**Background**

Clinics, pumping stations and small plants need their own power when the mains fail, often for longer than a night. They want an enclosed diesel generator set that stands outdoors on a concrete pad, carries its own fuel and starts on a signal from a separate transfer switch.

**Goals**

- Standby output of 300 kW at power factor 0.8, 277/480 V, three-phase, 60 Hz.
- 20 hours at full load on its own fuel. The tanker driver fills it without a key to the housing.
- Full output in outdoor air at 40 °C, and in rain.
- Lockable service doors that open at least 150 degrees.

**Constraints**

- Volume: 300 sets a year. Mid-priced: buyers compare quotes, but expect long service.
- At most 4.3 m long, 1.45 m wide and 3.6 m high with everything on the roof open. Dry mass at most 4.7 t, for the usual site crane.
- Free ground for opening doors: 1.0 m along each side, 1.3 m at the cable end.
- Pad anchors: M20, in two rows 1,190 mm apart, four to a row at 1,000 mm.
- Site conduits rise through a window in the pad 750 mm long and 950 mm wide. It lies on the centre line and starts 80 mm in from the cable end.
- Site cables end in two-hole NEMA lugs, holes 44.45 mm apart.
- The site gives one 120 V, 30 A circuit for standby consumers, a start contact, and a stop button at standing height. It also fits the exhaust silencer.
- Fuel storage to UL 142: containment for at least 110% of the fuel, and a leak test at 0.21 bar.
- The maker builds generator sets. It has machining, winding, electrical assembly, plate and sheet work, welding and painting, and buys from foundries, forges, moulders, extruders, board makers and engine builders.

---

**Where two thousand litres can go**

I start with the fuel, because it sets the shape. The generator needs 300 kW plus about 19 kW of its own losses, and a cooling fan takes 14 kW, so I want an engine of about 339 kW at 1,800 rpm. At 0.21 kg/kWh and 0.84 kg/L that burns 339 × 0.21 / 0.84 = 85 L/h. Twenty hours is 1,700 L, before air space and the fuel that a suction tube can't reach.

A tank at the cable end would stand on the conduit window. At the other end it would block the hot air. Beside the machine it would wall off a row of doors. So the tank goes underneath, and the first 900 mm stays open for cables.

The inner tank measures 1,024 × 2,778 × 797 mm inside, about 2,250 L net of its ribs and baffles. Filled to 95%, less 85 L under the suction tube, it gives 2,050 L. It stands on feet in a closed basin of 1,102 × 2,912 × 904 mm, 2,900 L. The deck runs 190 mm past the housing, so the lockable fill cap, gauge and vents are outside.

The leak test decides the stiffening. A 3 mm wall held only at baffles 890 mm apart would see 0.021 × 890² / (2 × 3²) = 924 MPa in bending. Angle ribs bring the widest strip, at one end of the lid, down to about 370 mm and 160 MPa, against 235 MPa yield for S235. Rods tie opposite ribs together. The lid closes last, so it is plug welded from above to its ribs and to a flange on each baffle.

**One beam on four rubbers**

The alternator could have two bearings and an elastic coupling. That adds length, a second bracket and an alignment job. Whether the set can do without it isn't shown until the torsional vibration of crankshaft and rotor is worked out, which must come before release. I use one bearing at the far end and let the crankshaft carry the drive end through three 1.5 mm steel discs. They transmit torque and forgive small tilt. A cast-iron adaptor bolts the housings together on the SAE 1 face, so shaft torque closes inside that beam. The outer ring of the bearing can slide, since the crankshaft locates the rotor.

Four poles at 1,800 rpm give 60 Hz. The field is fed by an exciter and rotating diodes, so there are no brushes to wear. The air gap is 2 mm. The stator core sits on six bars inside a rolled frame, and cooling air passes between them.

The beam weighs about 2,150 kg, with its centre nearer the alternator's mounts. The rear mounts take about 740 kg each and are rated for 1,300 kg. They stand on folded bearers between two 355 mm deep skid channels, which let the sump hang 180 mm above the tank's deck. Four holes in the channels take the crane's hooks.

**Air one way, cables the other**

A fan that draws air in through the radiator would heat the housing and the alternator's own cooling air. I push instead: air enters by louvred doors, passes the engine, then the charge cooler and radiator, and leaves through the end grille. The coolers shed 200 kW. With a 30 K rise that takes 200 / (1.1 × 1.0 × 30) = 6 m³/s. The grille has 416 openings of 78 × 34 mm, 1.1 m², so the air leaves at 5.5 m/s. Four louvred doors give about 1.3 m². Their hoods are pressed inward and open at the top edge, so rain runs back out. The fan sits on the engine and the shroud on the skid, so I leave 11 mm at the blade tips for movement on the mounts.

The breaker faces the other end, above the conduit window. Copper bars of 40 × 10 mm carry 451 A at 1.13 A/mm². All phases pass the steel panel through one window, because steel round a single bar would heat. The gland plate has four M63 holes for phases and neutral, and an M32 hole for the earth cable, right under its lug. Control wires would pass the live bars there, so they rise outside the bars' cover and enter the controller through a grommet in its end.

Two doors a side would each be about 1,370 mm wide and sweep past the 1.0 m strip. Three doors of 882 mm stay inside it. Their hinge pins stand 7 mm outside the face, so a door folds right back, and it lifts off.

**Making three hundred a year**

That volume doesn't pay for large press tools. Tank and skid are mostly laser-cut, folded and welded S235, 3 to 10 mm thick. The housing is DC01, 2 mm for panels and 1.5 mm for doors, folded and painted. I bolt it together: a welded canopy would be awkward to coat inside, and a dented panel could not be changed. The roof falls 42 mm over 637 mm, about 1 in 15.

The adaptor and end bracket are sand cast in iron, with fillets, and turned where they register. The rotor's fan and the diode carrier are sand cast in aluminium, the drive hub in ductile iron. The shaft is turned and ground from C45. Cores are stacked from electrical steel, wound and impregnated.

I buy the engine, coolers, main fan, breaker, batteries, charger, mounts, bearing, diode modules, pilot generator, hinges and latches, all but the latches' cams.

Assembly runs upward. Weld and test the tank, then bolt on the skid. Build the alternator, dock it to the engine and lower the pair onto the mounts. Add the electrical box, then guards, coolers, pipes and exhaust. Posts, panels and roof follow, and the doors go on last.

**Against the brief**

- Output: sized for 300 kW, 480 V, 60 Hz; to be proved on a load bank.
- Running time: met by calculation, 2,050 / 85 = 24 h.
- Filling without a key to the housing: met.
- 40 °C and rain: to be tested.
- Doors: met one at a time, they lock and open about 180 degrees. The end door and the side door next to its hinges foul each other if both are folded back. They sweep 892 mm at the sides and 1,144 mm at the end. Folded right back, the end door would reach 1,071 mm past the side, so inside the 1.0 m strip it opens to just under 160 degrees.
- Size: met. 3.87 m long over the end plug, 1.30 m wide over the hinges and the door holder, 3.27 m high with the rain cap open, before the site's silencer.
- Mass: to be weighed. The pieces add up to about 4,250 kg, under a tenth below the limit, and the set is listed at that for now. The list must give the weighed mass before release, because crane and slings are chosen from it.
- Anchors: met, eight 22 mm holes on the given pattern.
- Conduit window: met, the bay is clear from 55 to 900 mm and 1,102 mm wide.
- Cable lugs: met, 14.3 mm holes at 44.45 mm for phases, neutral and earth. The earth bar is 55 mm high, but an upright pair with its washers takes 44 + 29 = 73 mm. So a copper strap, bolted on the bar, has the earth cable's pair and leaves room for the nuts behind it.
- Standby supply: met, 15 A for the block heater and 2.5 A for the charger.
- Start contact and site stop: met. Both have terminals, and their wires have an entry of their own.
- Containment: met, 2,840 / 2,140 = 133%, net of the steel inside.
- Leak test: to be tested. The basin is the tighter case. Its 3 mm floor spans 435 mm between a foot and a rib: 0.021 × 435² / (2 × 3²) = 221 MPa. That is only 6% below yield, so the sum must be redone with the thinnest sheet the order allows, and a rib added if it fails. The deck's last bay would be 482 mm long and as a plain strip reach 271 MPa, above yield, so a rib halves it. That leaves 239 mm: 0.021 × 239² / (2 × 3²) = 67 MPa.
- Price: not costed.
- Long service: not shown; the lives of the bearing's grease, the rubber mounts and the paint are still to be worked out.

Some weak spots remain. The set's own stop button is 2,388 mm above the pad, so the site's button is needed, not optional. Its terminals are delivered open, because with a bridge a set could run before the button is wired. By hand sum the windings sustain only about 0.75 kA into a short circuit, so the breaker's settings need care. At 1.25 times its 600 A it may still trip too late, so the regulator must cut the field if the fault lasts; the delay has to be worked out from what windings and cables withstand. The two upright seals beside the radiator are squeezed by only about half a millimetre and may let hot air back, so they need thicker foam.

The field's cut-off is not in the model that follows. I won't release the set before that delay is worked out, the regulator cuts the field after it, the torsional vibration is worked out, and the weighed mass is listed.

design.py (build123d, millimetres) builds the pieces and their assembly, and ends with product, the parts list, where each made piece names the folder of its shop programs. Its other words: bodies: what moves as one, the first standing still; joins: how the copies of a body hold; joints: a tree, each at 0 in the pose drawn; holds_by: the pair that keeps a setting, or hand, or load; flexible: thin and springy; couples: gears, screws, belts and cables; order: each copy with the way it comes from, and how far; show: about six seconds of the product at work; stands: false if it is held, hung or bolted down; mounted: what a wall, door or bench holds; yearly: how many are made in a year; spec: the ratings, loads, sizes and flows of such a product; drives: what moves each axis; tools: tool points with their payload; harnesses: wires and cables with their ends, holds and runs, cut to length. Part 1 of 15:

FILE: design.py
"""Enclosed 300 kW diesel generator set on a double-walled base tank.

x runs across the end door, y from that door to the radiator, z up from the pad. Left is -x."""
from collections import namedtuple
from math import atan2, cos, degrees, hypot, radians, sin, sqrt, tan

from build123d import *


X, Y, Z = Vector(1, 0, 0), Vector(0, 1, 0), Vector(0, 0, 1)
SIDES = (-1, 1)
CUT = Mode.SUBTRACT


def row(count, pitch, middle=0):
    return [middle + (k - (count - 1) / 2) * pitch for k in range(count)]


# ---- Main sizes
HALF = 635  # half the width of tank, skid and housing
TANK_LENGTH, TANK_TOP = 3835, 930
LENGTH = 3630  # skid and housing
SKID_HEIGHT = 355
SILL = TANK_TOP + SKID_HEIGHT
EAVE, RIDGE = 3005, 3047
CRANK = Vector(0, 1540, 1535)  # the crank axis at the face of the flywheel housing

# ---- Fasteners, by thread diameter
PITCH = {3: 0.5, 4: 0.7, 5: 0.8, 6: 1, 8: 1.25, 10: 1.5, 12: 1.75, 16: 2}
CLEARANCE = {3: 3.4, 4: 4.5, 4.8: 5.5, 5: 5.5, 6: 6.6, 8: 9, 10: 11, 12: 13.5, 16: 17.5}
HEXAGON = {3: (5.5, 2, 2.4), 5: (8, 3.5, 4.7), 6: (10, 4, 5.2), 8: (13, 5.3, 6.8), 10: (16, 6.4, 8.4), 12: (18, 7.5, 10.8), 16: (24, 10, 14.8)}  # flats, head, nut
PAN_HEAD = {3: (5.6, 2.4), 4: (8, 3.1), 4.8: (9.1, 4), 5: (9.5, 3.7), 6: (12, 4.6)}
WASHER = {5: (10, 1), 8: (24, 2), 12: (29, 3), 16: (30, 3)}  # captive on their bolts: outside and thickness
WELD_NUT, FLANGE_NUT, NUT_FLANGE = (14, 6.5), (13, 10), (22.5, 2)  # M8 to DIN 929, and to DIN 977 for thin sheet
RIVET_D, RIVET_HOLE, TAPPING_PILOT, GROMMET_HOLE = 4, 4.2, 3.8, 25

# ---- Tank
TANK_T, TANK_FLANGE, TANK_CAP_T = 4, 84, 6
TANK_MID, BASIN_HALF = TANK_LENGTH / 2, HALF - TANK_FLANGE
END_WALL_Y, END_PORT_Y, END_PORT_Z = 15, -10, 462
UPRIGHT_WIDTH, UPRIGHT_YS = 180, row(2, 1495, TANK_MID)
ANCHOR_X, ANCHOR_YS, ANCHOR_D = 595, row(4, 1000, TANK_MID), 22
BASIN_Y = (900, TANK_LENGTH - END_WALL_Y)  # the bay behind the basin is open for the site's cables
LINER_T, FLOOR_Z, DECK_Z = 3, 10, 920
INNER_HALF, INNER_Y, INNER_Z = 515, (994, 3784), (80, 880)  # 2265 litres
INNER_MID, INNER_LENGTH, INNER_HEIGHT = sum(INNER_Y) / 2, INNER_Y[1] - INNER_Y[0], INNER_Z[1] - INNER_Z[0]
FOOT_YS = row(4, 890, INNER_MID)
RIB, RIB_YS, STAY_ROD = (40, 4), [y for bay in row(3, 890, INNER_MID) for y in row(2, 300, bay)], 16  # angles that brace the inner tank against its test pressure
RIB_CLEAR, STAY_ROD_X = 50, 170
BAFFLE_YS, PLUG_D, RIB_PLUG_XS, BAFFLE_PLUG_XS = FOOT_YS[1:3], 12, row(6, 170), row(6, 160)  # plug welds hold the lid to its ribs and to the baffles
STIFFENER, END_RIB_X, BASIN_RIB_YS = (45, 30, 4), 170, (1700, 2140, 3270)  # angles welded toe on, to the inner ends and to the outer wall, for the same pressure
DECK_RIB_YS, BASIN_FLOOR_RIB_YS = [*row(7, 360, 2250), 3573], row(3, 890, INNER_MID + STIFFENER[0])
BOSS_PLAY, COLLAR_WIDTH, COLLAR_PLAY = 5, 20, 0.2  # the deck drops over the bosses with play all round; loose collars close its holes
LID_TOP, BOSS_LENGTH, FITTING_Y = INNER_Z[1] + LINER_T, 65, 3715
Port = namedtuple("Port", "pipe thread pitch outside bore depth entry")  # thread: the major diameter at its full depth; entry: of a fitting, wrench tight
SMALL_PORT, PORT, LARGE_PORT = Port(21.3, 20.1, 1.814, 35, 18.25, 18, 13.5), Port(60.3, 58.5, 2.209, 80, 56.5, 25, 18), Port(114.3, 112, 3.175, 130, 109, 33, 28)  # 1/2, 2 and 4 NPT to ASME B1.20.1, cut 1 in 16 and drawn straight
BOSS_CHAMFER, THREAD_SHOWING = 2, 3
FILL_AT, GAUGE_AT, VENT_AT, RELIEF_AT, BASIN_RELIEF_AT = [(x, FITTING_Y) for x in row(5, 210)]
LEVEL_AT, LEAK_AT, SUPPLY_AT, RETURN_AT = (-250, 1450), (-250, 950), (-280, 2720), (300, 1610)
INNER_PORTS = [(PORT, [FILL_AT, GAUGE_AT, VENT_AT, LEVEL_AT]), (LARGE_PORT, [RELIEF_AT]), (SMALL_PORT, [SUPPLY_AT, RETURN_AT])]
PORT_TOP = LID_TOP + BOSS_LENGTH

# ---- Skid
SKID_T, SKID_FLANGE = 5, 100
SKID_INSIDE = HALF - SKID_T
LIFT_YS, LIFT_Z, LIFT_D = (805, 3100), 85, 90  # heights on the skid count from its underside
LIFT_COVER, LIFT_COVER_PIVOT = (140, 130), (70, 22)
SPARE_HOLES = [*[(y, z) for y in (268, 340, 840, 912) for z in (223, 291)], *[(y, z) for y in (1780, 2504) for z in (192, 264)], (2320, 110)]
DATA_PLATE, DATA_PLATE_T, DATA_PLATE_AT = (110, 122), 1, (1140, 85)
SKID_END_BOLT_Y, SKID_END_BOLT_ZS = 28, row(3, 145, SKID_HEIGHT / 2)
BEARER_Z, BEARER_DEPTH = 1205, 100
BOX_BEARER_YS, TIE_Y, NARROW_BEARER = (370, 1025), 3540, 80
MOUNT_YS, MOUNT_X, MOUNT_D, MOUNT_HEIGHT, WIDE_BEARER = (1187, 2870), 315, 125, 60, 160
MOUNT_TOP, FOOT_T = BEARER_Z + MOUNT_HEIGHT, 8

# ---- Housing
WALL_T, WALL_TOP = 2, 3000
CORNER_LENGTH, CORNER_WIDTH = 395, 63
JAMB_DEPTH, JAMB_STOP = 30.5, 22
OPENING, POST_WIDTH, LINTEL = 892, 82, 2887
DOOR_YS, POST_YS = row(3, OPENING + POST_WIDTH, LENGTH / 2), row(2, OPENING + POST_WIDTH, LENGTH / 2)
END_OPENING, END_LINTEL = 2 * (HALF - CORNER_WIDTH), 2677
RAIL_START, RAIL_DEPTH = CORNER_LENGTH - 3, 45
CLEAT_T, CLEAT_BOLT = 4, 24
BRACKET_T, BRACKET_WIDTH, BRACKET_HEIGHT, BRACKET_BOLT_YS, BRACKET_BOLT_X = 3, 56, 55, (140, 320), 598
BASE_BOLT_Z, BASE_BOLT_X, BASE_BOLT_YS = SILL + 36, 602, (89, 376)
SPLICE_YS, SPLICE_Z, ROOF_BOLT_Z, SPLICE_SPAN = (225, 376), 2913, 2973, (200, 480)
HEADER_BOLTS_AT = ((617, 2978), (594, 2836), (617, 2695))
SPARE_POST_HOLE = (590, 1868)
ROOF_LIP, ROOF_OVERHANG, ROOF_SEAM, EAVE_R, RIDGE_R = 62, 12, 1225, 3, 30
ROOF_HALF = HALF + WALL_T
ROOF_SLOPE = degrees(atan2(RIDGE - EAVE, ROOF_HALF))
BOW_YS, BOW_DEPTH, BOW_FLANGE, BOW_BOLT, EAVE_BOLT_Y = (622, 1204, 2320, 3008), 48, 62, 20, 2690
EXHAUST_AT, EXHAUST_HOLE, FILLER_AT, FILLER_HOLE = (400, 2550), 230, (275, 3550), 100
CURB_HEIGHT = 10
SEAM_GAP, SEAM_COVER_WIDTH, SEAM_RIVET_XS, SEAM_RIVET_PITCH = 1, 70, row(4, 340), 22
STACK_HOOD, STACK_HOOD_FOOT, STACK_FLANGE, STACK_CIRCLE = (280, 290, 26), 30, (206, 8), 180
SILENCER_X, SILENCER_YS = 280, row(2, 785, LENGTH / 2)  # bolts for the brackets of a silencer that is fitted on site
GRILLE_SLOT, GRILLE_PITCH, GRILLE_COUNT = (78, 34), (83, 38), (13, 32)  # 1.1 m2 free
GRILLE_BOLT_ZS = (1760, 2200, 2640)
SEAL_WIDTH, SEAL_T = 18, 8
DUCT_SEAL_HEIGHT, DUCT_SEAL_ZS = 30, (1440, 2745)

# ---- Doors
DOOR_T, DOOR_DEPTH, DOOR_GAP = 1.5, 25, 5
DOOR_Z = SILL + DOOR_GAP
SIDE_DOOR = (OPENING - 2 * DOOR_GAP, LINTEL - SILL - 2 * DOOR_GAP)
END_DOOR = (END_OPENING - 2 * DOOR_GAP, END_LINTEL - SILL - 2 * DOOR_GAP)
SIDE_HINGES, END_HINGES = row(4, 403, 806), row(4, 400, END_DOOR[1] / 2)  # heights on a door count from its lower edge
HINGE_D, HINGE_HALF, HINGE_LEAF, HINGE_OUT, HINGE_PIN = 12, 35, 1.5, 7, 6
HINGE_RIVETS, HINGE_RIVET_DEPTH = (9, 27), 14
LATCH_HEIGHT, LATCH_INSET, LATCH_ROOM, LATCH_CUP, LATCH_RIVET_CIRCLE, LATCH_FLANGE = 840, 84, 134, 96, 116, 2
LATCH_OUTLINE, LATCH_GRIP, LATCH_BAR, LOCK_X = [(44, -46, 12), (44, 46, 12), (-14, 0, 62)], (29, 49), 16, -58
LATCH_DEPTH, LATCH_WALL, LATCH_STEM, LATCH_SPINDLE = 20, 3, 26, 16
CAM_T, CAM_REACH, CAM_HALF, CAM_CORNER, CAM_RAMP, CAM_SQUARE, CAM_NIP = 5, 81, 12, 3, (26, 10, 4), 9, 0.3
CAM_Z = JAMB_DEPTH + WALL_T
LOUVRE_COUNT, LOUVRE_PITCH, LOUVRE_WIDTH, LOUVRE_MARGIN = 47, 31.25, 26, 40
LOUVRE_HEIGHT = 10.5  # the highest form of the punch press
BRACE_WIDTH, BRACE_T, BRACE_TAB, BRACE_Z, BRACE_INSET = 30, 2, 10, 12.5, 50

# ---- Engine, measured from CRANK: a bought 14 litre inline six, bore 133, stroke 168
SAE_PILOT, SAE_CIRCLE, SAE_BOLT_COUNT = 511.2, 530.2, 12  # SAE J617 housing no. 1
FLYWHEEL_RECESS, FLYWHEEL_CIRCLE, FLYWHEEL_BOLT_COUNT, FLYWHEEL_FLOOR = 466.7, 438.15, 8, 25.4  # SAE J620 flywheel no. 14
BLOCK_Y, GEAR_CASE_Y, HEAD_Y = (160, 1290), (1290, 1410), (230, 1290)
PAN_RAIL, FIRE_DECK, HEAD_TOP, SKIRT_HALF, WAIST_HALF, HEAD_HALF = -112, 440, 670, 185, 145, 165
SUMP_HALF, SUMP_FLOOR = 170, -435
SUMP_WALL = 6
ROCKER_Y, ROCKER_HALF, ROCKER_BASE, ROCKER_TOP = (262, 1198), 138, 25, 850
ROCKER_BOLT_YS = [y for pair in row(2, 316, sum(ROCKER_Y) / 2) for y in row(2, 34, pair)]
PLENUM_X, PLENUM_Z, PLENUM_HALF, MODULE_AT, MODULE_SIZE = -260, 550, 75, Vector(-157, 530, 310), (300, 170, 45)
CYLINDER_YS, MAIN_BEARING_YS = [row(count, 168, 740) for count in (6, 7)]
OIL_FILTER_Z, FUEL_FILTER_Z, PUMP_TAIL = 155, 185, 185
OIL_FILTER, OIL_FILTERS_AT = (118, 255), [(275, y) for y in (503, 652)]
FUEL_FILTER, FUEL_FILTERS_AT = (95, 200), [(-270, y) for y in (900, 1020)]
JOURNAL_D = 120
TURBO, COMPRESSOR_Y, TURBINE_Y, TURBINE_END = (400, 430), 565, 785, 890
TURBO_CORE_Y, OUTLET_FLANGE_Z = (COMPRESSOR_Y + 60, TURBINE_Y - 55), 284
COMPRESSOR_SCROLL, TURBINE_SCROLL, TURBINE_SCROLL_R, TURBINE_INLET_ANGLE = (100, 90, 52), (68, 92, 56), 78, 78  # diameters at the mouth, the throat and the tongue
LOG, LOG_D = (228, 545), 66  # the exhaust manifold's axis
WATER_PUMP, THERMOSTAT, THERMOSTAT_FRONT = Vector(305, 1235, 190), Vector(240, 1060, 770), 1170
STARTER_AT, CHARGER_AT = (-275, -20), (-350, 20)
FAN_RISE, FAN_FACE_Y = 580, 1757
CRANK_PULLEY, FAN_PULLEY, CHARGER_PULLEY, BELT_T = 200, 260, 80, 5
FAN_BELT_Y, CHARGER_BELT_Y = (1515, 1555), (1482, 1502)
GUARD_POSTS, GUARD_Y = ((195, 150), (195, 420), (-240, 260)), 1585
FRONT_PAD_Z, FRONT_PAD_XS = MOUNT_TOP + FOOT_T - CRANK.Z, row(2, 140)
CLEANER_PAD_Z, CLEANER_FOOT_X, CLEANER_FOOT_Y = 310, 240, 85
HEATER_RETURN, HEATER_FEED = Vector(212, 270, 635), Vector(260, 900, -45)  # the tips of the hose tails
SHIELD_T, SHIELD_YS, SHIELD_TAB_Y, SHIELD_X, SHIELD_ZS = 1, (265, 415), 362, 275, (545, 606, 645)  # over the manifold's rear end, behind the air cleaner
FUEL_OUT, FUEL_IN, FILL_IN = Vector(205, 250, 385), Vector(-280, 1120, 140), Vector(320, 1255, 345)
DRAIN_COCK_AT, BLEED_COCK_AT, ENGINE_EARTH_AT, BEARER_EARTH_AT = Vector(215, 280, 115), Vector(HEAD_HALF, 452, 612), Vector(210, 1244, -75), (200, -50)

# ---- Alternator. Its pieces are drawn along z, which runs from the flywheel housing's face to the rear.
ADAPTOR_D, ADAPTOR_LENGTH, ADAPTOR_FLANGE, ADAPTOR_BORES, ADAPTOR_RIB = 656, 190, 16, (488, 530), (38, 22)
SPIGOT, SPIGOT_PLAY, LEAD_IN, DRAFT, CAST_FILLET = 6, 0.1, 1, 2, 3
SCREEN_T, SCREEN_Z, SCREEN_SLOT, SCREEN_ROWS = 1.5, (8, 182), (44, 10), 60
FRAME_BORE, FRAME_T, FRAME_END, FRAME_PILOT = 560, 8, 1000, 563
FRAME_R, FRAME_LENGTH = FRAME_BORE / 2 + FRAME_T, FRAME_END - ADAPTOR_LENGTH
LUG_D, LUG_LENGTH, LUG_NOSE, LUG_TIP, LUG_THREAD, LUG_COUNT, LUG_START = 30, 70, 25, 18, 30, 10, -8
LUG_CIRCLE, RIB_START = 2 * FRAME_R + LUG_D, LUG_START + 180 / LUG_COUNT
FOOT_X, FOOT_WIDTH, FOOT_RISE, FOOT_LIP = (145, 365), 174, 135, 50
EYE_Z, EYE_T = 430, 15
CORE_Z, CORE_LENGTH, CORE_D, STATOR_BORE, AIR_GAP = 310, 400, 530, 360, 2
CORE_END, ROTOR_R = CORE_Z + CORE_LENGTH, STATOR_BORE / 2 - AIR_GAP
LANDING_COUNT, LANDING_WIDTH = 6, 25  # the cooling air passes between these bars, behind the core
LANDING_BACK = sqrt((FRAME_BORE / 2) ** 2 - (LANDING_WIDTH / 2) ** 2)
LANDING_DEPTH, LANDING_SHOULDER, LANDING_RAMP = 20, 15, 55  # the core is shrunk in over a ramp, up to a shoulder
CORE_KEY, CORE_KEY_OVERHANG, CORE_KEY_TURN = 20, 60, 210  # takes 54 kN in a short circuit, at 27 MPa on its flank
CORE_KEY_BACK = sqrt((FRAME_BORE / 2) ** 2 - (CORE_KEY / 2) ** 2)
SERVICE_WINDOW, SERVICE_Z, SERVICE_TURN, SERVICE_COVER = (180, 110), 860, 40, (46, 134)  # faces the right hatch of the box; the cover's angle and length
SLOT_COUNT, SLOT_WIDTH, SLOT_DEPTH, SLOT_LIP, END_TURNS = 48, 14, 39, 3, (15, 90)
SLOT_LINER, SLOT_WEDGE, LINER_CUFF = 0.5, 2, 10
SLOT_TOP = STATOR_BORE / 2 + SLOT_LIP + SLOT_WEDGE
END_TURNS_R = SLOT_TOP + SLOT_DEPTH + 11
LEAD_XS, LEAD_ZS, LEAD_HOLE = row(6, 32), row(2, 32, CORE_END + 50), 24
LEAD_MID, LEAD_WINDOW, LEAD_PLATE, LEAD_SEAT = sum(LEAD_ZS) / 2, (210, 80), (230, 130, 10), FRAME_R - 1
POLE_COUNT, POLE_WIDTH, SHOE_WIDTH, SHOE_UNDER, YOKE_HALF = 4, 108, 200, 138, 76
POLE_WRAP, COIL_BUILD, COIL_BEVEL, COIL_WEDGE_LENGTH = 1, 38, 20, 50
COIL_SIDE = POLE_WIDTH / 2 + POLE_WRAP + COIL_BUILD
DAMPER_D, DAMPER_R, DAMPER_ANGLES, DAMPER_PLATE_T = 10, 168, row(4, 13), 10
COIL_END = CORE_END + DAMPER_PLATE_T + POLE_WRAP + COIL_BUILD
COIL_SUPPORT = (60, 15)  # a bar through each pole carries the coil's two ends: 15 kN each and 230 MPa at 125% speed
SUPPORT_PLAYS = (0.2, 0.6)  # of that bar, in the core and in the damper plates
HUB_SEAT, COLLAR_D, CORE_SEAT, EXCITER_SEAT, BEARING_SHOULDER, PILOT_SEAT = 100, 120, 110, 90, 82, 50
SHRINK = 0.08  # interference of the shrunk seats
DISC_T, DISC_COUNT, CLAMP_RING_T, HUB_D, HUB_CIRCLE, HUB_PILOT = 1.5, 3, 8, 200, 164, 125
HUB_Z, HUB_NOSE, HUB_FLANGE, HUB_NECK, HUB_FILLET = DISC_COUNT * DISC_T - FLYWHEEL_FLOOR, 10, 28, 136, 3
BLOWER_Z, BLOWER_D, BLOWER_BACK, BLOWER_BLADES, BLOWER_EYE, AIR_GUIDE_T = (95, 190), 480, 3, 11, 380, 2
BLOWER_DISC, BLOWER_BLADE = (12, 16), (84, 9)  # the disc thickens toward the hub, through which it feeds the blades' roots
HUB_LENGTH, BLOWER_LENGTH = BLOWER_Z[0] - HUB_Z, BLOWER_Z[1] - BLOWER_Z[0]
KEY, KEY_DEPTH = (28, 16, 160), 10  # DIN 6885 A
KEY_ZS, KEYWAY = (90, CORE_Z + CORE_LENGTH / 2), (KEY[0] + 0.04, KEY[1] - KEY_DEPTH + 0.4)
CARRIER_Z, CARRIER_D, CARRIER_T, CARRIER_HUB, DIODE_R, DIODE_PITCH = 790, 220, 14, 110, 80, 80
DIODE_HEIGHT, DIODE_THREAD, DIODE_POLES = 30, 12, dict(zip(("ac", "plus", "minus"), row(3, 20)))
DIODE_TOP, BUS_T, BUS_WIDTH, PLUS_R, MINUS_R = CARRIER_Z + CARRIER_T + DIODE_HEIGHT, 2, 10, 65, 101
CARRIER_PASS_D, CARRIER_PASS_ANGLES = 8, (30, 270)  # for the two field leads
EXCITER_Z, EXCITER_LENGTH, EXCITER_ROTOR_D, EXCITER_GAP, EXCITER_D, EXCITER_CIRCLE = 900, 50, 220, 1, 350, 330
EXCITER_SLOTS, EXCITER_SLOT, EXCITER_TURNS, EXCITER_POLES, EXCITER_POLE = 24, (9, 22), (4, 22), 8, (34, 120, 146)
EXCITER_OVERHANG, EXCITER_BUILD = 4, 16  # of the exciter's field coils
BEARING, CIRCLIP = (70, 150, 35), (67, 2.5)  # 6314-2RS, greased for life, and DIN 471 for a shaft of 70
BEARING_SEAT, BEARING_STOP, BEARING_FLOAT = BEARING[1] + 0.03, BEARING[1] - 12, 3  # H7: the crankshaft locates the rotor, and the outer ring slides either way
O_RING, O_RING_GROOVE = (149, 3), (155, 4)  # keeps the outer ring from creeping round
REGISTER_PLAY = 0.05  # of the registers that centre the exciter's and the pilot generator's stators
BRACKET_FLANGE, BRACKET_PARTING, BRACKET_BORE, BRACKET_HUB, PILOT_CIRCLE = 18, 22, 520, (-SPIGOT, 45), 180
BRACKET_HUB_R, SPOKE_WIDTH, SPOKE_UNDER, SPOKE_FILLET = PILOT_CIRCLE / 2 + 14, 50, -4, 10
BRACKET_HUB_END, BRACKET_REACH = FRAME_END + BRACKET_HUB[1], FRAME_END - EXCITER_Z - EXCITER_LENGTH
SHAFT_ENDS = (-18, BRACKET_HUB_END + 50)
SHAFT_STEPS = [(HUB_SEAT + SHRINK, SHAFT_ENDS[0], BLOWER_Z[1]), (COLLAR_D, BLOWER_Z[1], CORE_Z), (CORE_SEAT + SHRINK, CORE_Z, CORE_END), (CORE_SEAT - 4, CORE_END, CARRIER_Z),
               (EXCITER_SEAT + SHRINK, CARRIER_Z, EXCITER_Z + EXCITER_LENGTH), (BEARING_SHOULDER, EXCITER_Z + EXCITER_LENGTH, FRAME_END),
               (BEARING[0] + 0.015, FRAME_END, BRACKET_HUB_END + 5), (PILOT_SEAT + 0.04, BRACKET_HUB_END + 5, SHAFT_ENDS[1])]  # diameter, from, to
FIELD_OUTLET = (0, 135)  # where the exciter's field leads pass the inlet screen

# ---- Cooling
FAN_Z = CRANK.Z + FAN_RISE
FAN_D, FAN_BLADES, FAN_PILOT, FAN_CIRCLE, FAN_PLATE, FAN_TIP_GAP = 1016, 8, 50, 89, 6, 11
FAN_BOSS, BLADE_SECTIONS = (300, 64), [(140, 78, 40, 9), (260, 140, 33, 12), (390, 175, 27, 13), (520, 185, 22, 12)]  # radius, chord, pitch angle and camber
SHROUD_Y, SHROUD_DEPTH, CORE_HALF, CORE_ZS = 3262, 128, 570, row(2, 1190, FAN_Z)
BASKET_R, BASKET_FEET_R, BASKET_PITCH, BASKET_WIRE, BASKET_SPOKES = 535, 560, 16, 4, 12
BASKET_ANGLES = row(BASKET_SPOKES // 2 - 1, 360 / BASKET_SPOKES)  # of the spokes within a half
BASKET_FEET = [a for a in BASKET_ANGLES if a]
CHEEK_Y, CHEEK_WIDTH, CHEEK_T, CHEEK_FLANGE = 3470, 240, 3, 45  # channels: 77 MPa under 1 g sideways
FAN_RING_DEPTH = 50  # over two thirds of the blades' tips
COOLER_Y, RADIATOR_Y, RADIATOR_ZS = (3395, 3462), (3470, 3590), (1400, 2900)
CHEEK_BOLT_YS, CHEEK_BOLT_ZS = [CHEEK_Y + d for d in (-100, -40, 40, 100)], row(2, 1000, FAN_Z)
BELT_GUARD_X, BELT_GUARD_Z, BELT_GUARD_DEPTH, BELT_GUARD_SLOT = (-420, 245), (1345, 2325), 167, (36, 9)
BELT_GUARD_LIP, BELT_GUARD_SCREWS_AT = 26, [(-14, 1627), *[(x, z) for x in (-14, -147) for z in (BELT_GUARD_Z[0] + 14, BELT_GUARD_Z[1] - 14)]]
BELT_GUARD_BLANKS = [[(1820, 2005), (2155, 2325)], [(1820, 2005)], [(1605, 1650)]]  # heights without slots, in each column from the rear
GUARD_BACK_EDGE, GUARD_FILLER_EDGE, GUARD_BACK_SCREW_ZS = 178, 115, row(2, 600, sum(BELT_GUARD_Z) / 2)
GUARD_BACK_Y, GUARD_BACK_PADS, TENSIONER_RISE = GUARD_Y - BELT_GUARD_DEPTH, ((158, 215), (158, 480)), 95  # from CRANK
HUB_HOLE, BELT_WINDOW, BELT_WINDOW_LAP = 140, (205, 120), 24  # the fan's belt comes out through this window

# ---- Pipes and hoses: (outside, bore)
COOLANT_HOSE, HEATER_HOSE, FUEL_HOSE = (74, 63.5), (35, 25), (22, 13)
HOSE_GRIP, BAND_T, T_BAND_WIDTH = 40, 0.7, 19
BEAD_AT, BEAD_HEIGHT, BEAD_WIDTH = 8, 2, 10  # rolled hose beads to SAE J1231
CHARGE_D, CHARGE_WALL, CHARGE_X, CHARGE_Z, CHARGE_BEND = 114.3, 3, 490, 1392, 300
CHARGE_KNEE, CHARGE_FALL, CHARGE_ELBOW, CHARGE_END = (CRANK.Y + COMPRESSOR_Y, 1715), 40, 130, 3325
CHARGE_WAY = Vector(0, cos(radians(CHARGE_FALL)), -sin(radians(CHARGE_FALL)))
CHARGE_BRACKET_Y, CHARGE_BRACKET_XS, CHARGE_CHANNEL, STAY_T = 2620, (410, 600), (50, 38), 5
SADDLE_RISE = CHARGE_Z - CHARGE_D / 2 - SILL - CHARGE_CHANNEL[1]
PIPE_TAB, PIPE_TAB_Y = (100, 45), 2730
RISER_SLOPE, RISER_START_Z, RISER_RUN, RISER_PIPE, RISER_WALL = 28, 2455, 840, (90, 650), 2
RISER_WAY = Vector(0, cos(radians(RISER_SLOPE)), sin(radians(RISER_SLOPE)))
STAY_Y, STAY_WIDTH = 2875, 64
RADIATOR_OUT, FILL_OUT = Vector(120, 3400, 1415), Vector(320, RADIATOR_Y[0] - 45, 2765)
CLEANER_D, CLEANER_Y, INLET_D, HUMP_Y = 296, (1345, 1895), 178, (1915, 2045)
CLEANER_LID, CLEANER_LAP, DUST_VALVE = 75, 14, (50, 40)
HEATER_AT, HEATER_HALF, HEATER_DROP = Vector(455, 2030, 1185), 195, 55
HEATER_NECK, HEATER_TAIL, HEATER_LEAN = Vector(0, -120, 0), 115, 35
HEATER_WAY = Vector(0, -sin(radians(HEATER_LEAN)), cos(radians(HEATER_LEAN)))
EXHAUST_D, EXHAUST_BEND, V_BAND, FLEX_Z, FLEX_D, FLEX_PITCH, STACK_TOP = 135, 105, 152, (2170, 3028), 152, 13, 3104
CAP_PIVOT = (EXHAUST_D / 2 + 20, 8)

# ---- Junction box, breaker and bars
BOX_HALF, BOX_TOP, BOX_FLANGE = 420, 2226, 32
BOX_Y = (BOX_BEARER_YS[0] - NARROW_BEARER / 2, BOX_BEARER_YS[1] + NARROW_BEARER / 2)
BOX_MID, BOX_DEPTH, BOX_HEIGHT, BOX_SCREW_X = sum(BOX_Y) / 2, BOX_Y[1] - BOX_Y[0], BOX_TOP - BEARER_Z, BOX_HALF - 19
BREAKER, BREAKER_HEIGHT, POLE_XS = (210, 275, 103), 595, row(3, 70)  # heights on the box count from its foot
TOGGLE_DEPTH, TOGGLE_THROW = 65, 30
BAR_WIDTH, BAR_T, EARTH_BAR_T, BAR_OFF, NEUTRAL_X = 40, 10, 5, 38, 160
TERMINAL_HEIGHTS = row(2, BREAKER[1] - 44, BREAKER_HEIGHT)
BAR_PASS, BAR_REACH, BAR_FOOT, SUPPORT_HEIGHT = 830, 150, 290, 420
NEMA_HOLE, NEMA_PITCH = 14.3, 44.45  # NEMA two-hole pad
TRANSFORMER = (62, 80, 40)
COVER_HALF, COVER_HEIGHTS, COVER_DEPTH, COVER_LIP = 240, (70, 935), 107, 26
GLAND_HOLE, GLAND_XS, GLAND_OFF = 63.3, row(4, 95, 30), 55  # M63 glands
LINK_HEIGHT, LINK_XS, LINK_DROP, LUG_PITCH = 940, row(3, 130), 50, 50
BAR_END_HOLES, SENSE_OFF, BAR_PLATE_T, BAR_SLOT = (20, 60), 60, 6, (BAR_WIDTH + 4, BAR_T + 2, 2)
STAR_XS, STAR_REACH = row(3, LUG_PITCH, 30), 25
HATCH, HATCH_HEIGHT, HATCH_LAP = (440, 280), 820, 25
CHARGER_PLACE, CHARGER_PASS, SUPPLY_PLACE, SUPPLY_BOX = (332, 720), (332, 525), (332, 365), (100, 170, 80)
EARTH_PLACE, REGULATOR_PLACE, FUSE_PLACE, RAIL_LENGTH = (-130, 200), (-285, 800), (-175, 955), 110
EARTH_BAR, EARTH_TONGUE, EARTH_NUT_HOLE = (190, -20, 35), 52, 28  # length, lower and upper edge; its tongue reaches into the box
EARTH_BOLT_XS, EARTH_PAD_XS, EARTH_TONGUE_XS = (-80, 15), (-35, 70), (-60, 20)  # its own bolts; site earth's strap and neutral bond; skid and frame bonds
EARTH_LAYERS = (2 * EARTH_BAR_T, EARTH_BAR_T)  # the strap lies on the bar under the first bolt of either kind
EARTH_STRAP, EARTH_LUG_AT = (78, 30, 116), (-56, 55)  # width, step and upper edge; the lower hole for the site's earth lug
EARTH_GLAND_X, EARTH_GLAND_HOLE = EARTH_PLACE[0] + EARTH_LUG_AT[0], 32.3  # M32, under that lug
BARRIER, BARRIER_ROOT, BARRIER_OFFS = (3, 130), 25, (7, 95)  # between the breaker's poles
ARCH_R, APRON_HALF, FLOOR_START = FRAME_R + 8, 335, 390  # the frame moves on its mounts inside this arch

# ---- Controller and batteries
CONTROLLER, CONTROLLER_Y, CONTROLLER_FLANGE, BOBBIN = (400, 220, 205), 345, 20, (25, 20)
CONTROL_BOARD, CONTROL_BOARD_AT, REGULATOR_BOARD, BOARD_T, BOARD_EDGE, STANDOFF = (230, 130), (45, 105), (170, 130), 1.6, 6, 20
DISPLAY, DISPLAY_AT, KEYPAD_AT, STOP_AT, SELECTOR_AT, DEVICE_HOLE = (120, 36), (45, 135), (45, 75), (-130, 140), (-130, 65), 22.5
STOP_TRAVEL, KEYPAD_TAIL, LOOM_PASSES = 5, 25, ((-105, 435), (-20, 435))
CONTROL_ENTRY = (0, -50)  # in either end of the case, for the site's control wires
BATTERY, BATTERY_AT, TRAY_T = (175, 353, 190), Vector(-425, 1880, 1085), 2
BATTERY_YS, TRAY_PLAY, TRAY_BRACKET_YS, HOLD_DOWN_YS, HOLD_DOWN_LENGTH = row(2, BATTERY[1]), 0.5, row(2, 700), row(2, 736), 225
POST_FEET, POST_HEIGHT, POST_AT, POST_WELL, CLAMP_STUD = (17.9, 19.5), 17, (57, 144.5), 20, 28  # minus and plus, tapered 1 in 9
HOLD_DOWN = (40, 20, 4)  # an insulating channel, as it passes the posts
FUSE_BLOCK_AT = Vector(-205, 640, 130)  # from CRANK
FUSE_STUDS, FUSE_DECK = [(0, -24), *[(x, 24) for x in row(4, 20)]], 18

# ---- What the wiring ends on and is tied to
STARTER_STUDS, CHARGING_STUD = ((20, 112, 210), (42, 88, 210), (30, 0, 360)), (30, 25, 1240)  # plus, relay and minus
SOCKET_HEIGHT, SENSOR_HEIGHT, SENSOR_THREAD = 18, 42, (14, 1.5, 12)  # diameter, pitch and length
MODULE_SOCKETS = {name: MODULE_AT + (-MODULE_SIZE[2] - SOCKET_HEIGHT, y, z) for name, y, z in (("loom", -80, -45), ("injectors", 0, 40), ("sensors", 100, 40))}
INJECTOR_SOCKET = Vector(0, HEAD_Y[0] - SOCKET_HEIGHT, 575)
LOOM_ROD, LOOM_POST, FINGER_LENGTH = 6, 10, 30  # the engine's rails and fingers that cables are tied to, measured from CRANK
LOWER_RAIL, UPPER_RAIL, CROSS_RAIL = Vector(-235, 0, 185), Vector(-205, 0, 430), Vector(0, 175, 480)
LOOM_RAILS = [(LOWER_RAIL, Y, (220, 590), X * 90), (UPPER_RAIL, Y, (200, 720), X * 55), (CROSS_RAIL, X, (-150, 70), -Z * 45)]  # a point, the way, the ends and their posts
LOOM_FINGERS = {"loom": (Vector(-325, 86, 78), (Y + Z).normalized(), 40), "charging": (Vector(-350, 990, 194), Y, 80), "battery": (Vector(-345, 255, -135), (Y + Z).normalized(), 180),
                "corner": (Vector(-218, 155, 405), -(Y + Z).normalized(), 70), **{f"cover{k + 1}": (Vector(-170, y, 730), Y, 40) for k, y in enumerate(row(3, 380, 740))}}  # the place, the way and the reach of the post
FINGERS_ON = {"loom": "Flywheel housing", "charging": "Engine", "battery": "Oil pan", "corner": "Engine", **{f"cover{k + 1}": "Rocker cover" for k in range(3)}}
FRONT_FINGER = Vector(60, ROCKER_Y[1] + 35, 770)
TIE_MOUNT, LOOM_OUTLET = (28, 6), (-365, 55)
PUSH_HOLE, LID_TIES = 6.5, {"regulator": (-180, 490), "loom": (-250, 440)}
FLOAT_SOCKET, SWITCH_DEPTH, CHARGER_HALF, BOND_HEIGHT = 40, 45, 108, 480
HEATER_GLANDS = [Vector(x, -96, 72) for x in row(2, 64)]  # to its thermostat, and from the supply box
SUPPLY_GLANDS, GLAND_LENGTH = ((-30, 1), (-15, -1), (25, -1)), 20  # to the charger, from the site and to the heater

# ---- The boards' connectors, from pin 1 on
PHASES = "UVW"
ENGINE_PINS = ("BAT", "CAN_H", "CAN_L", "CRANK", "RUN", "GND", "LEVEL", "GND", "LEAK", "GND")
REGULATOR_PINS = (*[f"VOLTS_{line}" for line in PHASES + "N"], *[f"AMPS_{line}" for line in PHASES], "MIDDLE", "PWM", "GND")
PANEL_PINS = ("STOP_LOOP", "STOP", "HAND", "AUTO", "GND")
CUSTOMER_PINS = ("REMOTE", "GND", "ALARM_COM", "ALARM_NO", "ALARM_NC", "+24V", "STOP_LOOP")  # the last two take the site's stop button, in series with the controller's
DISPLAY_PINS = ("+5V", "GND", "SCL", "SDA")
KEYPAD_PINS = tuple(f"KEY_{k + 1}" for k in range(7))
SENSING_PINS = ("SENSE_U", None, "SENSE_V", None, "SENSE_W", None, "N")
TRANSFORMER_PINS = tuple(net for line in PHASES for net in (f"CT_{line}", "MIDDLE"))
EXCITER_PINS = ("PILOT_1", "PILOT_2", "FIELD+", "FIELD-")


# ======== Features


def frame(origin=(0, 0, 0), z=Z, x=None):
    """A plane that faces z. On an upright one y points up, unless x is given."""
    z = Vector(z).normalized()
    return Plane(origin, x_dir=x if x is not None else X if abs(z.Z) > 0.999 else Z.cross(z), z_dir=z)


def at(origin=(0, 0, 0), z=Z, x=None):
    return Location(frame(origin, z, x))


def polar(radius, angle):
    return radius * cos(radians(angle)), radius * sin(radians(angle))


def circle_of(diameter, count, start=0):
    return [polar(diameter / 2, start + 360 * k / count) for k in range(count)]


def oblong(x0, x1, y0, y1):
    return [(x0, y0), (x1, y0), (x1, y1), (x0, y1)]


def both_halves(right):
    """An outline from its right half, listed from the bottom up."""
    return [*right, *[(-x, y) for x, y in reversed(right) if x]]


def prism(outline, depth, plane=Plane.XY, corner=0, mode=Mode.ADD):
    with BuildSketch(plane) as sketch:
        Polygon(*outline, align=None)
        if corner:
            fillet(sketch.vertices(), corner)
    extrude(sketch.sketch, amount=depth, dir=plane.z_dir, mode=mode)


def block(xs, ys, zs, corner=0, mode=Mode.ADD):
    prism(oblong(*sorted(xs), *sorted(ys)), abs(zs[1] - zs[0]), Plane.XY.offset(min(zs)), corner, mode)


def rounds(centres, diameter, depth, plane=Plane.XY, mode=Mode.ADD):
    with BuildSketch(plane) as sketch:
        with Locations(*centres):
            Circle(diameter / 2)
    extrude(sketch.sketch, amount=depth, dir=plane.z_dir, mode=mode)


def holes(centres, diameter, depth, plane=Plane.XY):
    rounds(centres, diameter, depth, plane, CUT)


def windows(centres, width, height, depth, plane=Plane.XY, mode=CUT):
    with Locations(*[Location(plane) * Pos(x, y, depth / 2) for x, y in centres]):
        Box(width, height, depth, mode=mode)


def slots(centres, width, height, t, plane=Plane.XY):
    """Punched right through a sheet."""
    windows(centres, width, height, 3 * t, plane.offset(-t))


def rod(start, way, length, diameter, mode=Mode.ADD):
    rounds([(0, 0)], diameter, length, frame(start, way), mode)


def spigot(start, way, length, diameter, wall=3):
    rod(start, way, length, diameter)
    rod(start, way, length, diameter - 2 * wall, CUT)


def hexagons(centres, flats, depth, plane=Plane.XY):
    with BuildSketch(plane) as sketch:
        with Locations(*centres):
            RegularPolygon(flats / 2, 6, major_radius=False)
    extrude(sketch.sketch, amount=depth, dir=plane.z_dir)


def turned(profile, plane=Plane.XY, mode=Mode.ADD):
    """Revolves (radius, height) or (radius, height, corner radius) about the plane's normal."""
    with BuildSketch(Plane(plane.origin, plane.x_dir, -plane.y_dir)) as sketch:
        Polygon(*[p[:2] for p in profile], align=None)
        for p in profile:
            if len(p) > 2:
                fillet(sketch.vertices().sort_by_distance((*p[:2], 0))[0], p[2])
    revolve(sketch.sketch, Axis(plane.origin, plane.z_dir), mode=mode)


def ring(inner, outer, z0, z1, plane=Plane.XY, mode=Mode.ADD):
    turned(oblong(inner / 2, outer / 2, z0, z1), plane, mode)


def pipe(points, bend, outside, bore=0):
    """A round section swept along straights and bends."""
    points = [Vector(p) for p in points]
    with BuildLine() as path:
        FilletPolyline(*points, radius=bend)
    with BuildSketch(frame(points[0], points[1] - points[0])) as sketch:
        Circle(outside / 2)
        if bore:
            Circle(bore / 2, mode=CUT)
    sweep(sketch.sketch, path.wire())


def bead(end, inward, outside, wall):
    """Rolls a hose bead into a tube, next to its end."""
    plane = frame(end, inward)
    for r, mode in ((outside / 2, Mode.ADD), (outside / 2 - wall, CUT)):
        near, far = row(2, BEAD_WIDTH, BEAD_AT)
        with BuildSketch(Plane(plane.origin, plane.x_dir, -plane.y_dir)) as sketch:
            with BuildLine():
                ThreePointArc((r, near), (r + BEAD_HEIGHT, BEAD_AT), (r, far))
                Polyline((r, far), (r - 1, far), (r - 1, near), (r, near))
            make_face()
        revolve(sketch.sketch, Axis(plane.origin, plane.z_dir), mode=mode)


def bend_radius(t):
    return t if t < 6 else 1.5 * t


def folded(points, t, length, plane=Plane.XY, radii=None):
    """Sheet of one section: the metal lies left of the line through the points, with a bend at each corner."""
    points = [Vector(p) for p in points]
    left = [Z.cross((b - a).normalized()) for a, b in zip(points, points[1:])]
    other = [p + (m + n) * (t / (1 + m.dot(n))) for p, m, n in zip(points, [left[0], *left], [*left, left[-1]])]
    with BuildSketch(plane) as sketch:
        Polygon(*[(p.X, p.Y) for p in points + other[::-1]], align=None)
        for p, q, m, n, radius in zip(points[1:], other[1:], left, left[1:], radii or len(left) * [bend_radius(t)]):
            outside, inside = (p, q) if m.cross(n).Z > 0 else (q, p)
            fillet(sketch.vertices().sort_by_distance(inside)[0], radius)
            fillet(sketch.vertices().sort_by_distance(outside)[0], radius + t)
    extrude(sketch.sketch, amount=length, dir=plane.z_dir)


def flange(start, end, height, t, lip=0, relief=0):
    """Folds up the edge from start to end of a flat that lies to its left on z = 0. A lip turns outward."""
    start, end = Vector(start), Vector(end)
    along, length, root = (end - start).normalized(), (end - start).length, bend_radius(t) + 1.5 * t
    prism(oblong(-relief, length + relief, -t, root), t, Plane(start, along, Z), mode=CUT)
    folded([(-lip + t, height - t), (0, height - t), (0, 0), (root, 0)] if lip else [(0, height), (0, 0), (root, 0)], t, length, Plane(start, Z.cross(along), along))


def pan(outline, t, heights, lips=None):
    """A flat, listed anticlockwise, with a flange of the given height on each edge and open corners."""
    prism(outline, t)
    corners, root = [Vector(p) for p in outline], bend_radius(t) + 1.5 * t
    for k, height in enumerate(heights):
        if height:
            a, b = corners[k], corners[(k + 1) % len(corners)]
            back = (b - a).normalized() * root
            flange(a + back * bool(heights[k - 1]), b - back * bool(heights[(k + 1) % len(corners)]), height, t, lips[k] if lips else 0, root)


def wrapped_round(wheels, depth, plane, mode=Mode.ADD):
    """The outline of a band drawn tight round (x, y, radius) circles, listed anticlockwise."""
    touching = []
    for (x0, y0, r0), (x1, y1, r1) in zip(wheels, wheels[1:] + wheels[:1]):
        span = hypot(x1 - x0, y1 - y0)
        touching.append(degrees(atan2(y1 - y0, x1 - x0) - atan2(sqrt(span**2 - (r0 - r1) ** 2), r0 - r1)))
    arcs = [[Vector(x, y) + Vector(polar(r, a + (b - a) % 360 * f)) for f in (0, 0.5, 1)] for (x, y, r), a, b in zip(wheels, touching[-1:] + touching, touching)]
    with BuildSketch(plane) as sketch:
        with BuildLine():
            for arc, following in zip(arcs, arcs[1:] + arcs[:1]):
                ThreePointArc(*arc)
                Line(arc[2], following[0])
        make_face()
    extrude(sketch.sketch, amount=depth, dir=plane.z_dir, mode=mode)


# ======== Where the copies stand, and what fastens them

PLACES, WELD_NUTS = {}, {}
Fastening = namedtuple("Fastening", "kind d length grip seats screws nuts")


def stand(piece, *places):
    """Stands copies of a piece at these places, and gives their names."""
    PLACES.setdefault(piece, []).extend(places)
    return every(piece)[-len(places):]


def every(*pieces):
    return [f"{piece}-{k + 1}" for piece in pieces for k in range(len(PLACES[piece]))]


def plane_of(copy):
    piece, _, number = copy.rpartition("-")
    return Plane(PLACES[piece][int(number) - 1])


def fasten(kind, d, length, grip, seats, nut=False, washer=False):
    """Bolts, screws or rivets through a grip. A seat lies on the work, and its z points to the head."""
    size = f"{d:g}x{length:g}" if kind in ("Rivet", "Tapping screw") else f"M{d}x{length}"
    screws = stand(f"{'Washer bolt' if washer else kind} {size}", *seats)
    nuts = stand(f"Nut M{d}", *[seat * at((0, 0, -grip), -Z) for seat in seats]) if nut else []
    return Fastening(kind, d, length, grip, seats, screws, nuts)


def weld_nuts(fastening, *sheets, kind="Weld nut"):
    """Nuts behind the grip, where no hand could hold one. Each is welded to the nearest of these copies."""
    for seat in fastening.seats:
        sheet = min(sheets, key=lambda copy: (plane_of(copy).origin - seat.position).length)
        WELD_NUTS.setdefault(sheet, []).extend(stand(f"{kind} M{fastening.d}", seat * at((0, 0, -fastening.grip), -Z)))


def seats_on(place, centres, z=0, way=Z):
    return [place * at((x, y, z), way) for x, y in centres]


def seats_in(piece, fastening):
    return [Plane(PLACES[piece][0].inverse() * seat) for seat in fastening.seats]


def drill(piece, *fastenings):
    """Clearance holes where these fastenings pass through the piece."""
    for f in fastenings:
        d = RIVET_HOLE if f.kind == "Rivet" else CLEARANCE[f.d]
        with Locations(*[Location(seat.offset(-f.grip / 2)) for seat in seats_in(piece, f)]):
            Cylinder(d / 2, f.grip + 1, mode=CUT)


def tap(piece, *fastenings):
    """Tapped holes, or pilot holes in sheet, where these fastenings screw into the piece."""
    for f in fastenings:
        d, depth = TAPPING_PILOT if f.kind == "Tapping screw" else f.d, f.length - f.grip + f.d / 2
        with Locations(*[Location(seat.offset(-f.grip - depth / 2)) for seat in seats_in(piece, f)]):
            Cylinder(d / 2, depth, mode=CUT)


# ---- Tank
stand("Tank side", *[at((s * BASIN_HALF, TANK_MID, 0), Z, X * s) for s in SIDES])
stand("Tank cap", *[at((s * (HALF - TANK_FLANGE / 2), y, 0), way) for s in SIDES for y, way in ((0, Y), (TANK_LENGTH, -Y))])
stand("Tank upright", *[at((s * HALF, y, TANK_T), -X * s) for s in SIDES for y in UPRIGHT_YS])
stand("Tank end wall", at((0, END_WALL_Y, 0), Y))
stand("Basin wall", at((0, BASIN_Y[0], 0), Y), at((0, BASIN_Y[1], 0), -Y))
stand("Basin floor", Pos(0, BASIN_Y[0] + TANK_T, FLOOR_Z))
stand("Floor bearer", *[Pos(0, y, 0) for y in FOOT_YS])
stand("Tank foot", *[Pos(0, y, INNER_Z[0]) for y in FOOT_YS])
stand("Inner shell", Pos(0, INNER_MID, INNER_Z[0]))
stand("Inner end", at((0, INNER_Y[0] + LINER_T, INNER_Z[0]), Y), at((0, INNER_Y[1] - LINER_T, INNER_Z[0]), -Y))
stand("Baffle", *[at((0, y, INNER_Z[0]), Y) for y in BAFFLE_YS])
stand("Inner lid", Pos(0, INNER_Y[0], INNER_Z[1]))

WALL_RIBS = stand("Wall rib", *[at((s * (INNER_HALF - LINER_T), y, sum(INNER_Z) / 2), -X * s, Z * s) for s in SIDES for y in RIB_YS])
FLOOR_RIBS = stand("Cross rib", *[Pos(0, y, INNER_Z[0] + LINER_T) for y in RIB_YS])
LID_RIBS = stand("Cross rib", *[at((0, y, INNER_Z[1]), -Z, -X) for y in RIB_YS])
stand("Cross stay", *[at((0, y - STAY_ROD / 2, sum(INNER_Z) / 2), X) for y in RIB_YS])
stand("Upright stay", *[Pos(s * STAY_ROD_X, y + RIB[1] + STAY_ROD / 2, (sum(INNER_Z) + LINER_T) / 2) for s in SIDES for y in RIB_YS])
stand("Tank deck", Pos(0, BASIN_Y[0], DECK_Z - LINER_T))
END_RIBS = stand("End rib", *[place * at((s * END_RIB_X, (INNER_HEIGHT + LINER_T) / 2, LINER_T), Z, Y * s) for place in PLACES["Inner end"] for s in SIDES])
BASIN_MID_Z = (FLOOR_Z + DECK_Z) / 2
OUTER_RIBS = {  # by the plate that they are welded to
    **{side: stand("Basin rib", *[at((s * BASIN_HALF, y, BASIN_MID_Z), -X * s, -Z * s) for y in BASIN_RIB_YS]) for s, side in zip(SIDES, every("Tank side"))},
    **{wall: stand("Basin rib", place * at((0, BASIN_MID_Z, TANK_T), Z, Y)) for wall, place in zip(every("Basin wall"), PLACES["Basin wall"])},
    "Basin floor-1": stand("Deck rib", *[Pos(0, y, FLOOR_Z + LINER_T) for y in BASIN_FLOOR_RIB_YS]),
    "Tank deck-1": stand("Deck rib", *[at((0, y, DECK_Z - LINER_T), -Z, -X) for y in DECK_RIB_YS])}
LID_BOSSES = [name for piece, (_, spots) in zip(("Port boss", "Large port boss", "Small port boss"), INNER_PORTS) for name in stand(piece, *[Pos(*p, LID_TOP) for p in spots])]
COLLARS = [name for piece, (_, spots) in zip(("Port collar", "Large port collar", "Small port collar"), INNER_PORTS) for name in stand(piece, *[Pos(*p, DECK_Z) for p in spots])]
DECK_BOSSES = stand("Port boss", Pos(*LEAK_AT, DECK_Z)) + stand("Large port boss", Pos(*BASIN_RELIEF_AT, DECK_Z))
END_BOSS = stand("Port boss", at((0, END_PORT_Y + BOSS_LENGTH, END_PORT_Z), -Y))  # a conduit hub of the cable bay
stand("Port plug", at((0, END_PORT_Y, END_PORT_Z), -Y))
stand("Fill cap", Pos(*FILL_AT, PORT_TOP))
stand("Fuel gauge", Pos(*GAUGE_AT, PORT_TOP))
stand("Tank vent", Pos(*VENT_AT, PORT_TOP))
stand("Emergency vent", Pos(*RELIEF_AT, PORT_TOP), Pos(*BASIN_RELIEF_AT, DECK_Z + BOSS_LENGTH))
stand("Level switch", Pos(*LEVEL_AT, PORT_TOP))
stand("Leak switch", Pos(*LEAK_AT, DECK_Z + BOSS_LENGTH))
stand("Suction tube", Pos(*SUPPLY_AT, PORT_TOP))
stand("Return tube", Pos(*RETURN_AT, PORT_TOP))

# ---- Skid
RAILS = stand("Left skid rail", Pos(-HALF, 0, TANK_TOP)) + stand("Right skid rail", Pos(HALF, 0, TANK_TOP))
stand("Box bearer", *[Pos(0, y, BEARER_Z) for y in (*BOX_BEARER_YS, TIE_Y)])
stand("Mount bearer", *[Pos(0, y, BEARER_Z) for y in MOUNT_YS])
stand("Skid end", at((0, 0, TANK_TOP), Y), at((0, LENGTH, TANK_TOP), -Y))
stand("Lift hole cover", *[at((s * HALF, y + LIFT_COVER_PIVOT[0], TANK_TOP + LIFT_COVER_PIVOT[1]), X * s) for s in SIDES for y in LIFT_YS])
stand("Data plate", at((-HALF, DATA_PLATE_AT[0], TANK_TOP + DATA_PLATE_AT[1]), -X))
stand("Rubber mount", *[Pos(s * MOUNT_X, y, BEARER_Z) for y in MOUNT_YS for s in SIDES])
SKID_BOLTS = fasten("Bolt", 16, 35, SKID_T + TANK_T, [Pos(s * ANCHOR_X, y, TANK_TOP + SKID_T) for s in SIDES for y in ANCHOR_YS], nut=True, washer=True)  # masked patches between the flanges earth the tank
SKID_END_BOLTS = fasten("Bolt", 8, 20, SKID_T + WALL_T, [at((s * HALF, y, TANK_TOP + z), X * s) for s in SIDES for y in (SKID_END_BOLT_Y, LENGTH - SKID_END_BOLT_Y) for z in SKID_END_BOLT_ZS], nut=True)
LIFT_COVER_SCREWS = fasten("Screw", 6, 16, DOOR_T + SKID_T, [place * Pos(0, 0, DOOR_T) for place in PLACES["Lift hole cover"]], nut=True)
DATA_RIVETS = fasten("Rivet", RIVET_D, 6, DATA_PLATE_T + SKID_T, seats_on(PLACES["Data plate"][0], [(x, y) for x in row(2, DATA_PLATE[0] - 18) for y in row(2, DATA_PLATE[1] - 18)], DATA_PLATE_T))
MOUNT_LOWER_BOLTS = fasten("Bolt", 16, 25, SKID_T, [place * at((0, 0, -SKID_T), -Z) for place in PLACES["Rubber mount"]], washer=True)
MOUNT_UPPER_BOLTS = fasten("Bolt", 16, 30, FOOT_T, [place * Pos(0, 0, MOUNT_HEIGHT + FOOT_T) for place in PLACES["Rubber mount"]], washer=True)

# ---- Housing
CORNERS = {"Rear left corner": (-1, 1), "Rear right corner": (1, 1), "Front left corner": (-1, -1), "Front right corner": (1, -1)}  # side, and the way its wall runs


def from_end(y, run):
    return y if run > 0 else LENGTH - y


def roof_at(x, y=0):
    """The roof's outer face above a point."""
    return frame((x, y, RIDGE - abs(x) * tan(radians(ROOF_SLOPE))), (sin(radians(ROOF_SLOPE)) * (1 if x > 0 else -1), 0, cos(radians(ROOF_SLOPE))), Y)


def under_roof(x):
    return RIDGE - abs(x) * tan(radians(ROOF_SLOPE)) - WALL_T / cos(radians(ROOF_SLOPE))


CORNER_PANELS, CORNER_BRACKETS = {}, []
for piece, (s, run) in CORNERS.items():
    CORNER_PANELS[s, run], = stand(piece, Pos(s * HALF, from_end(0, run), SILL))
    CORNER_BRACKETS += stand("Left corner bracket" if s * run < 0 else "Right corner bracket", at((s * (HALF - WALL_T), from_end(WALL_T, run), SILL), Z, X * run))
    stand("Rail splice", at((s * (HALF - 1.5 * WALL_T), from_end(SPLICE_SPAN[0], run), (SPLICE_Z + ROOF_BOLT_Z) / 2), X * run))
POSTS = {(s, y): stand(f"{side} {kind} post", at((s * HALF, y, SILL), Z, Y * s))[0] for s, side in zip(SIDES, ("Left", "Right")) for y, kind in zip(POST_YS, ("hinge", "latch"))}
CLEATS = {key: stand("Post cleat", *[at((key[0] * HALF, key[1], z), Z, Y * key[0]) for z in (SILL, LINTEL - CLEAT_T)]) for key in POSTS}
stand("Door holder", at((HALF, POST_YS[1], 1677), X))
stand("Eave rail", *[at((s * HALF, LENGTH / 2, LINTEL), -X * s) for s in SIDES])
stand("Gable header", at((0, -WALL_T, END_LINTEL), Y), at((0, LENGTH + WALL_T, END_LINTEL), -Y))
stand("Outlet grille", at((0, LENGTH + WALL_T, SILL), -Y))
stand("Roof bow", *[at((0, y - BOW_BOLT, EAVE), Y) for y in BOW_YS])
stand("Rear roof", Pos(0, -ROOF_OVERHANG, EAVE))
stand("Front roof", Pos(0, ROOF_SEAM, EAVE))
stand("Roof curb", Location(roof_at(*EXHAUST_AT)))
stand("Seam cover", Pos(0, ROOF_SEAM - SEAM_GAP / 2, RIDGE))
stand("Stack hood", Location(roof_at(*EXHAUST_AT)))
stand("Filler plug", Location(roof_at(*FILLER_AT)))
BRACKET_BOLTS = fasten("Bolt", 8, 20, BRACKET_T + SKID_T, [Pos(s * BRACKET_BOLT_X, from_end(y, run), SILL + BRACKET_T) for s, run in CORNERS.values() for y in BRACKET_BOLT_YS], nut=True)
BASE_BOLTS = fasten("Bolt", 8, 20, WALL_T + BRACKET_T, [*[at((s * HALF, from_end(y, run), BASE_BOLT_Z), X * s) for s, run in CORNERS.values() for y in BASE_BOLT_YS],
                                                       *[at((s * BASE_BOLT_X, 0, BASE_BOLT_Z), -Y) for s in SIDES]], washer=True)
GRILLE_BASE_BOLTS = fasten("Bolt", 8, 20, 2 * WALL_T + BRACKET_T, [at((s * BASE_BOLT_X, LENGTH + WALL_T, BASE_BOLT_Z), Y) for s in SIDES], washer=True)
GRILLE_BOLTS = fasten("Bolt", 8, 20, 2 * WALL_T, [at((s * BASE_BOLT_X, LENGTH + WALL_T, z), Y) for s in SIDES for z in GRILLE_BOLT_ZS], washer=True)
weld_nuts(BASE_BOLTS, *CORNER_BRACKETS)
weld_nuts(GRILLE_BASE_BOLTS, *CORNER_BRACKETS)
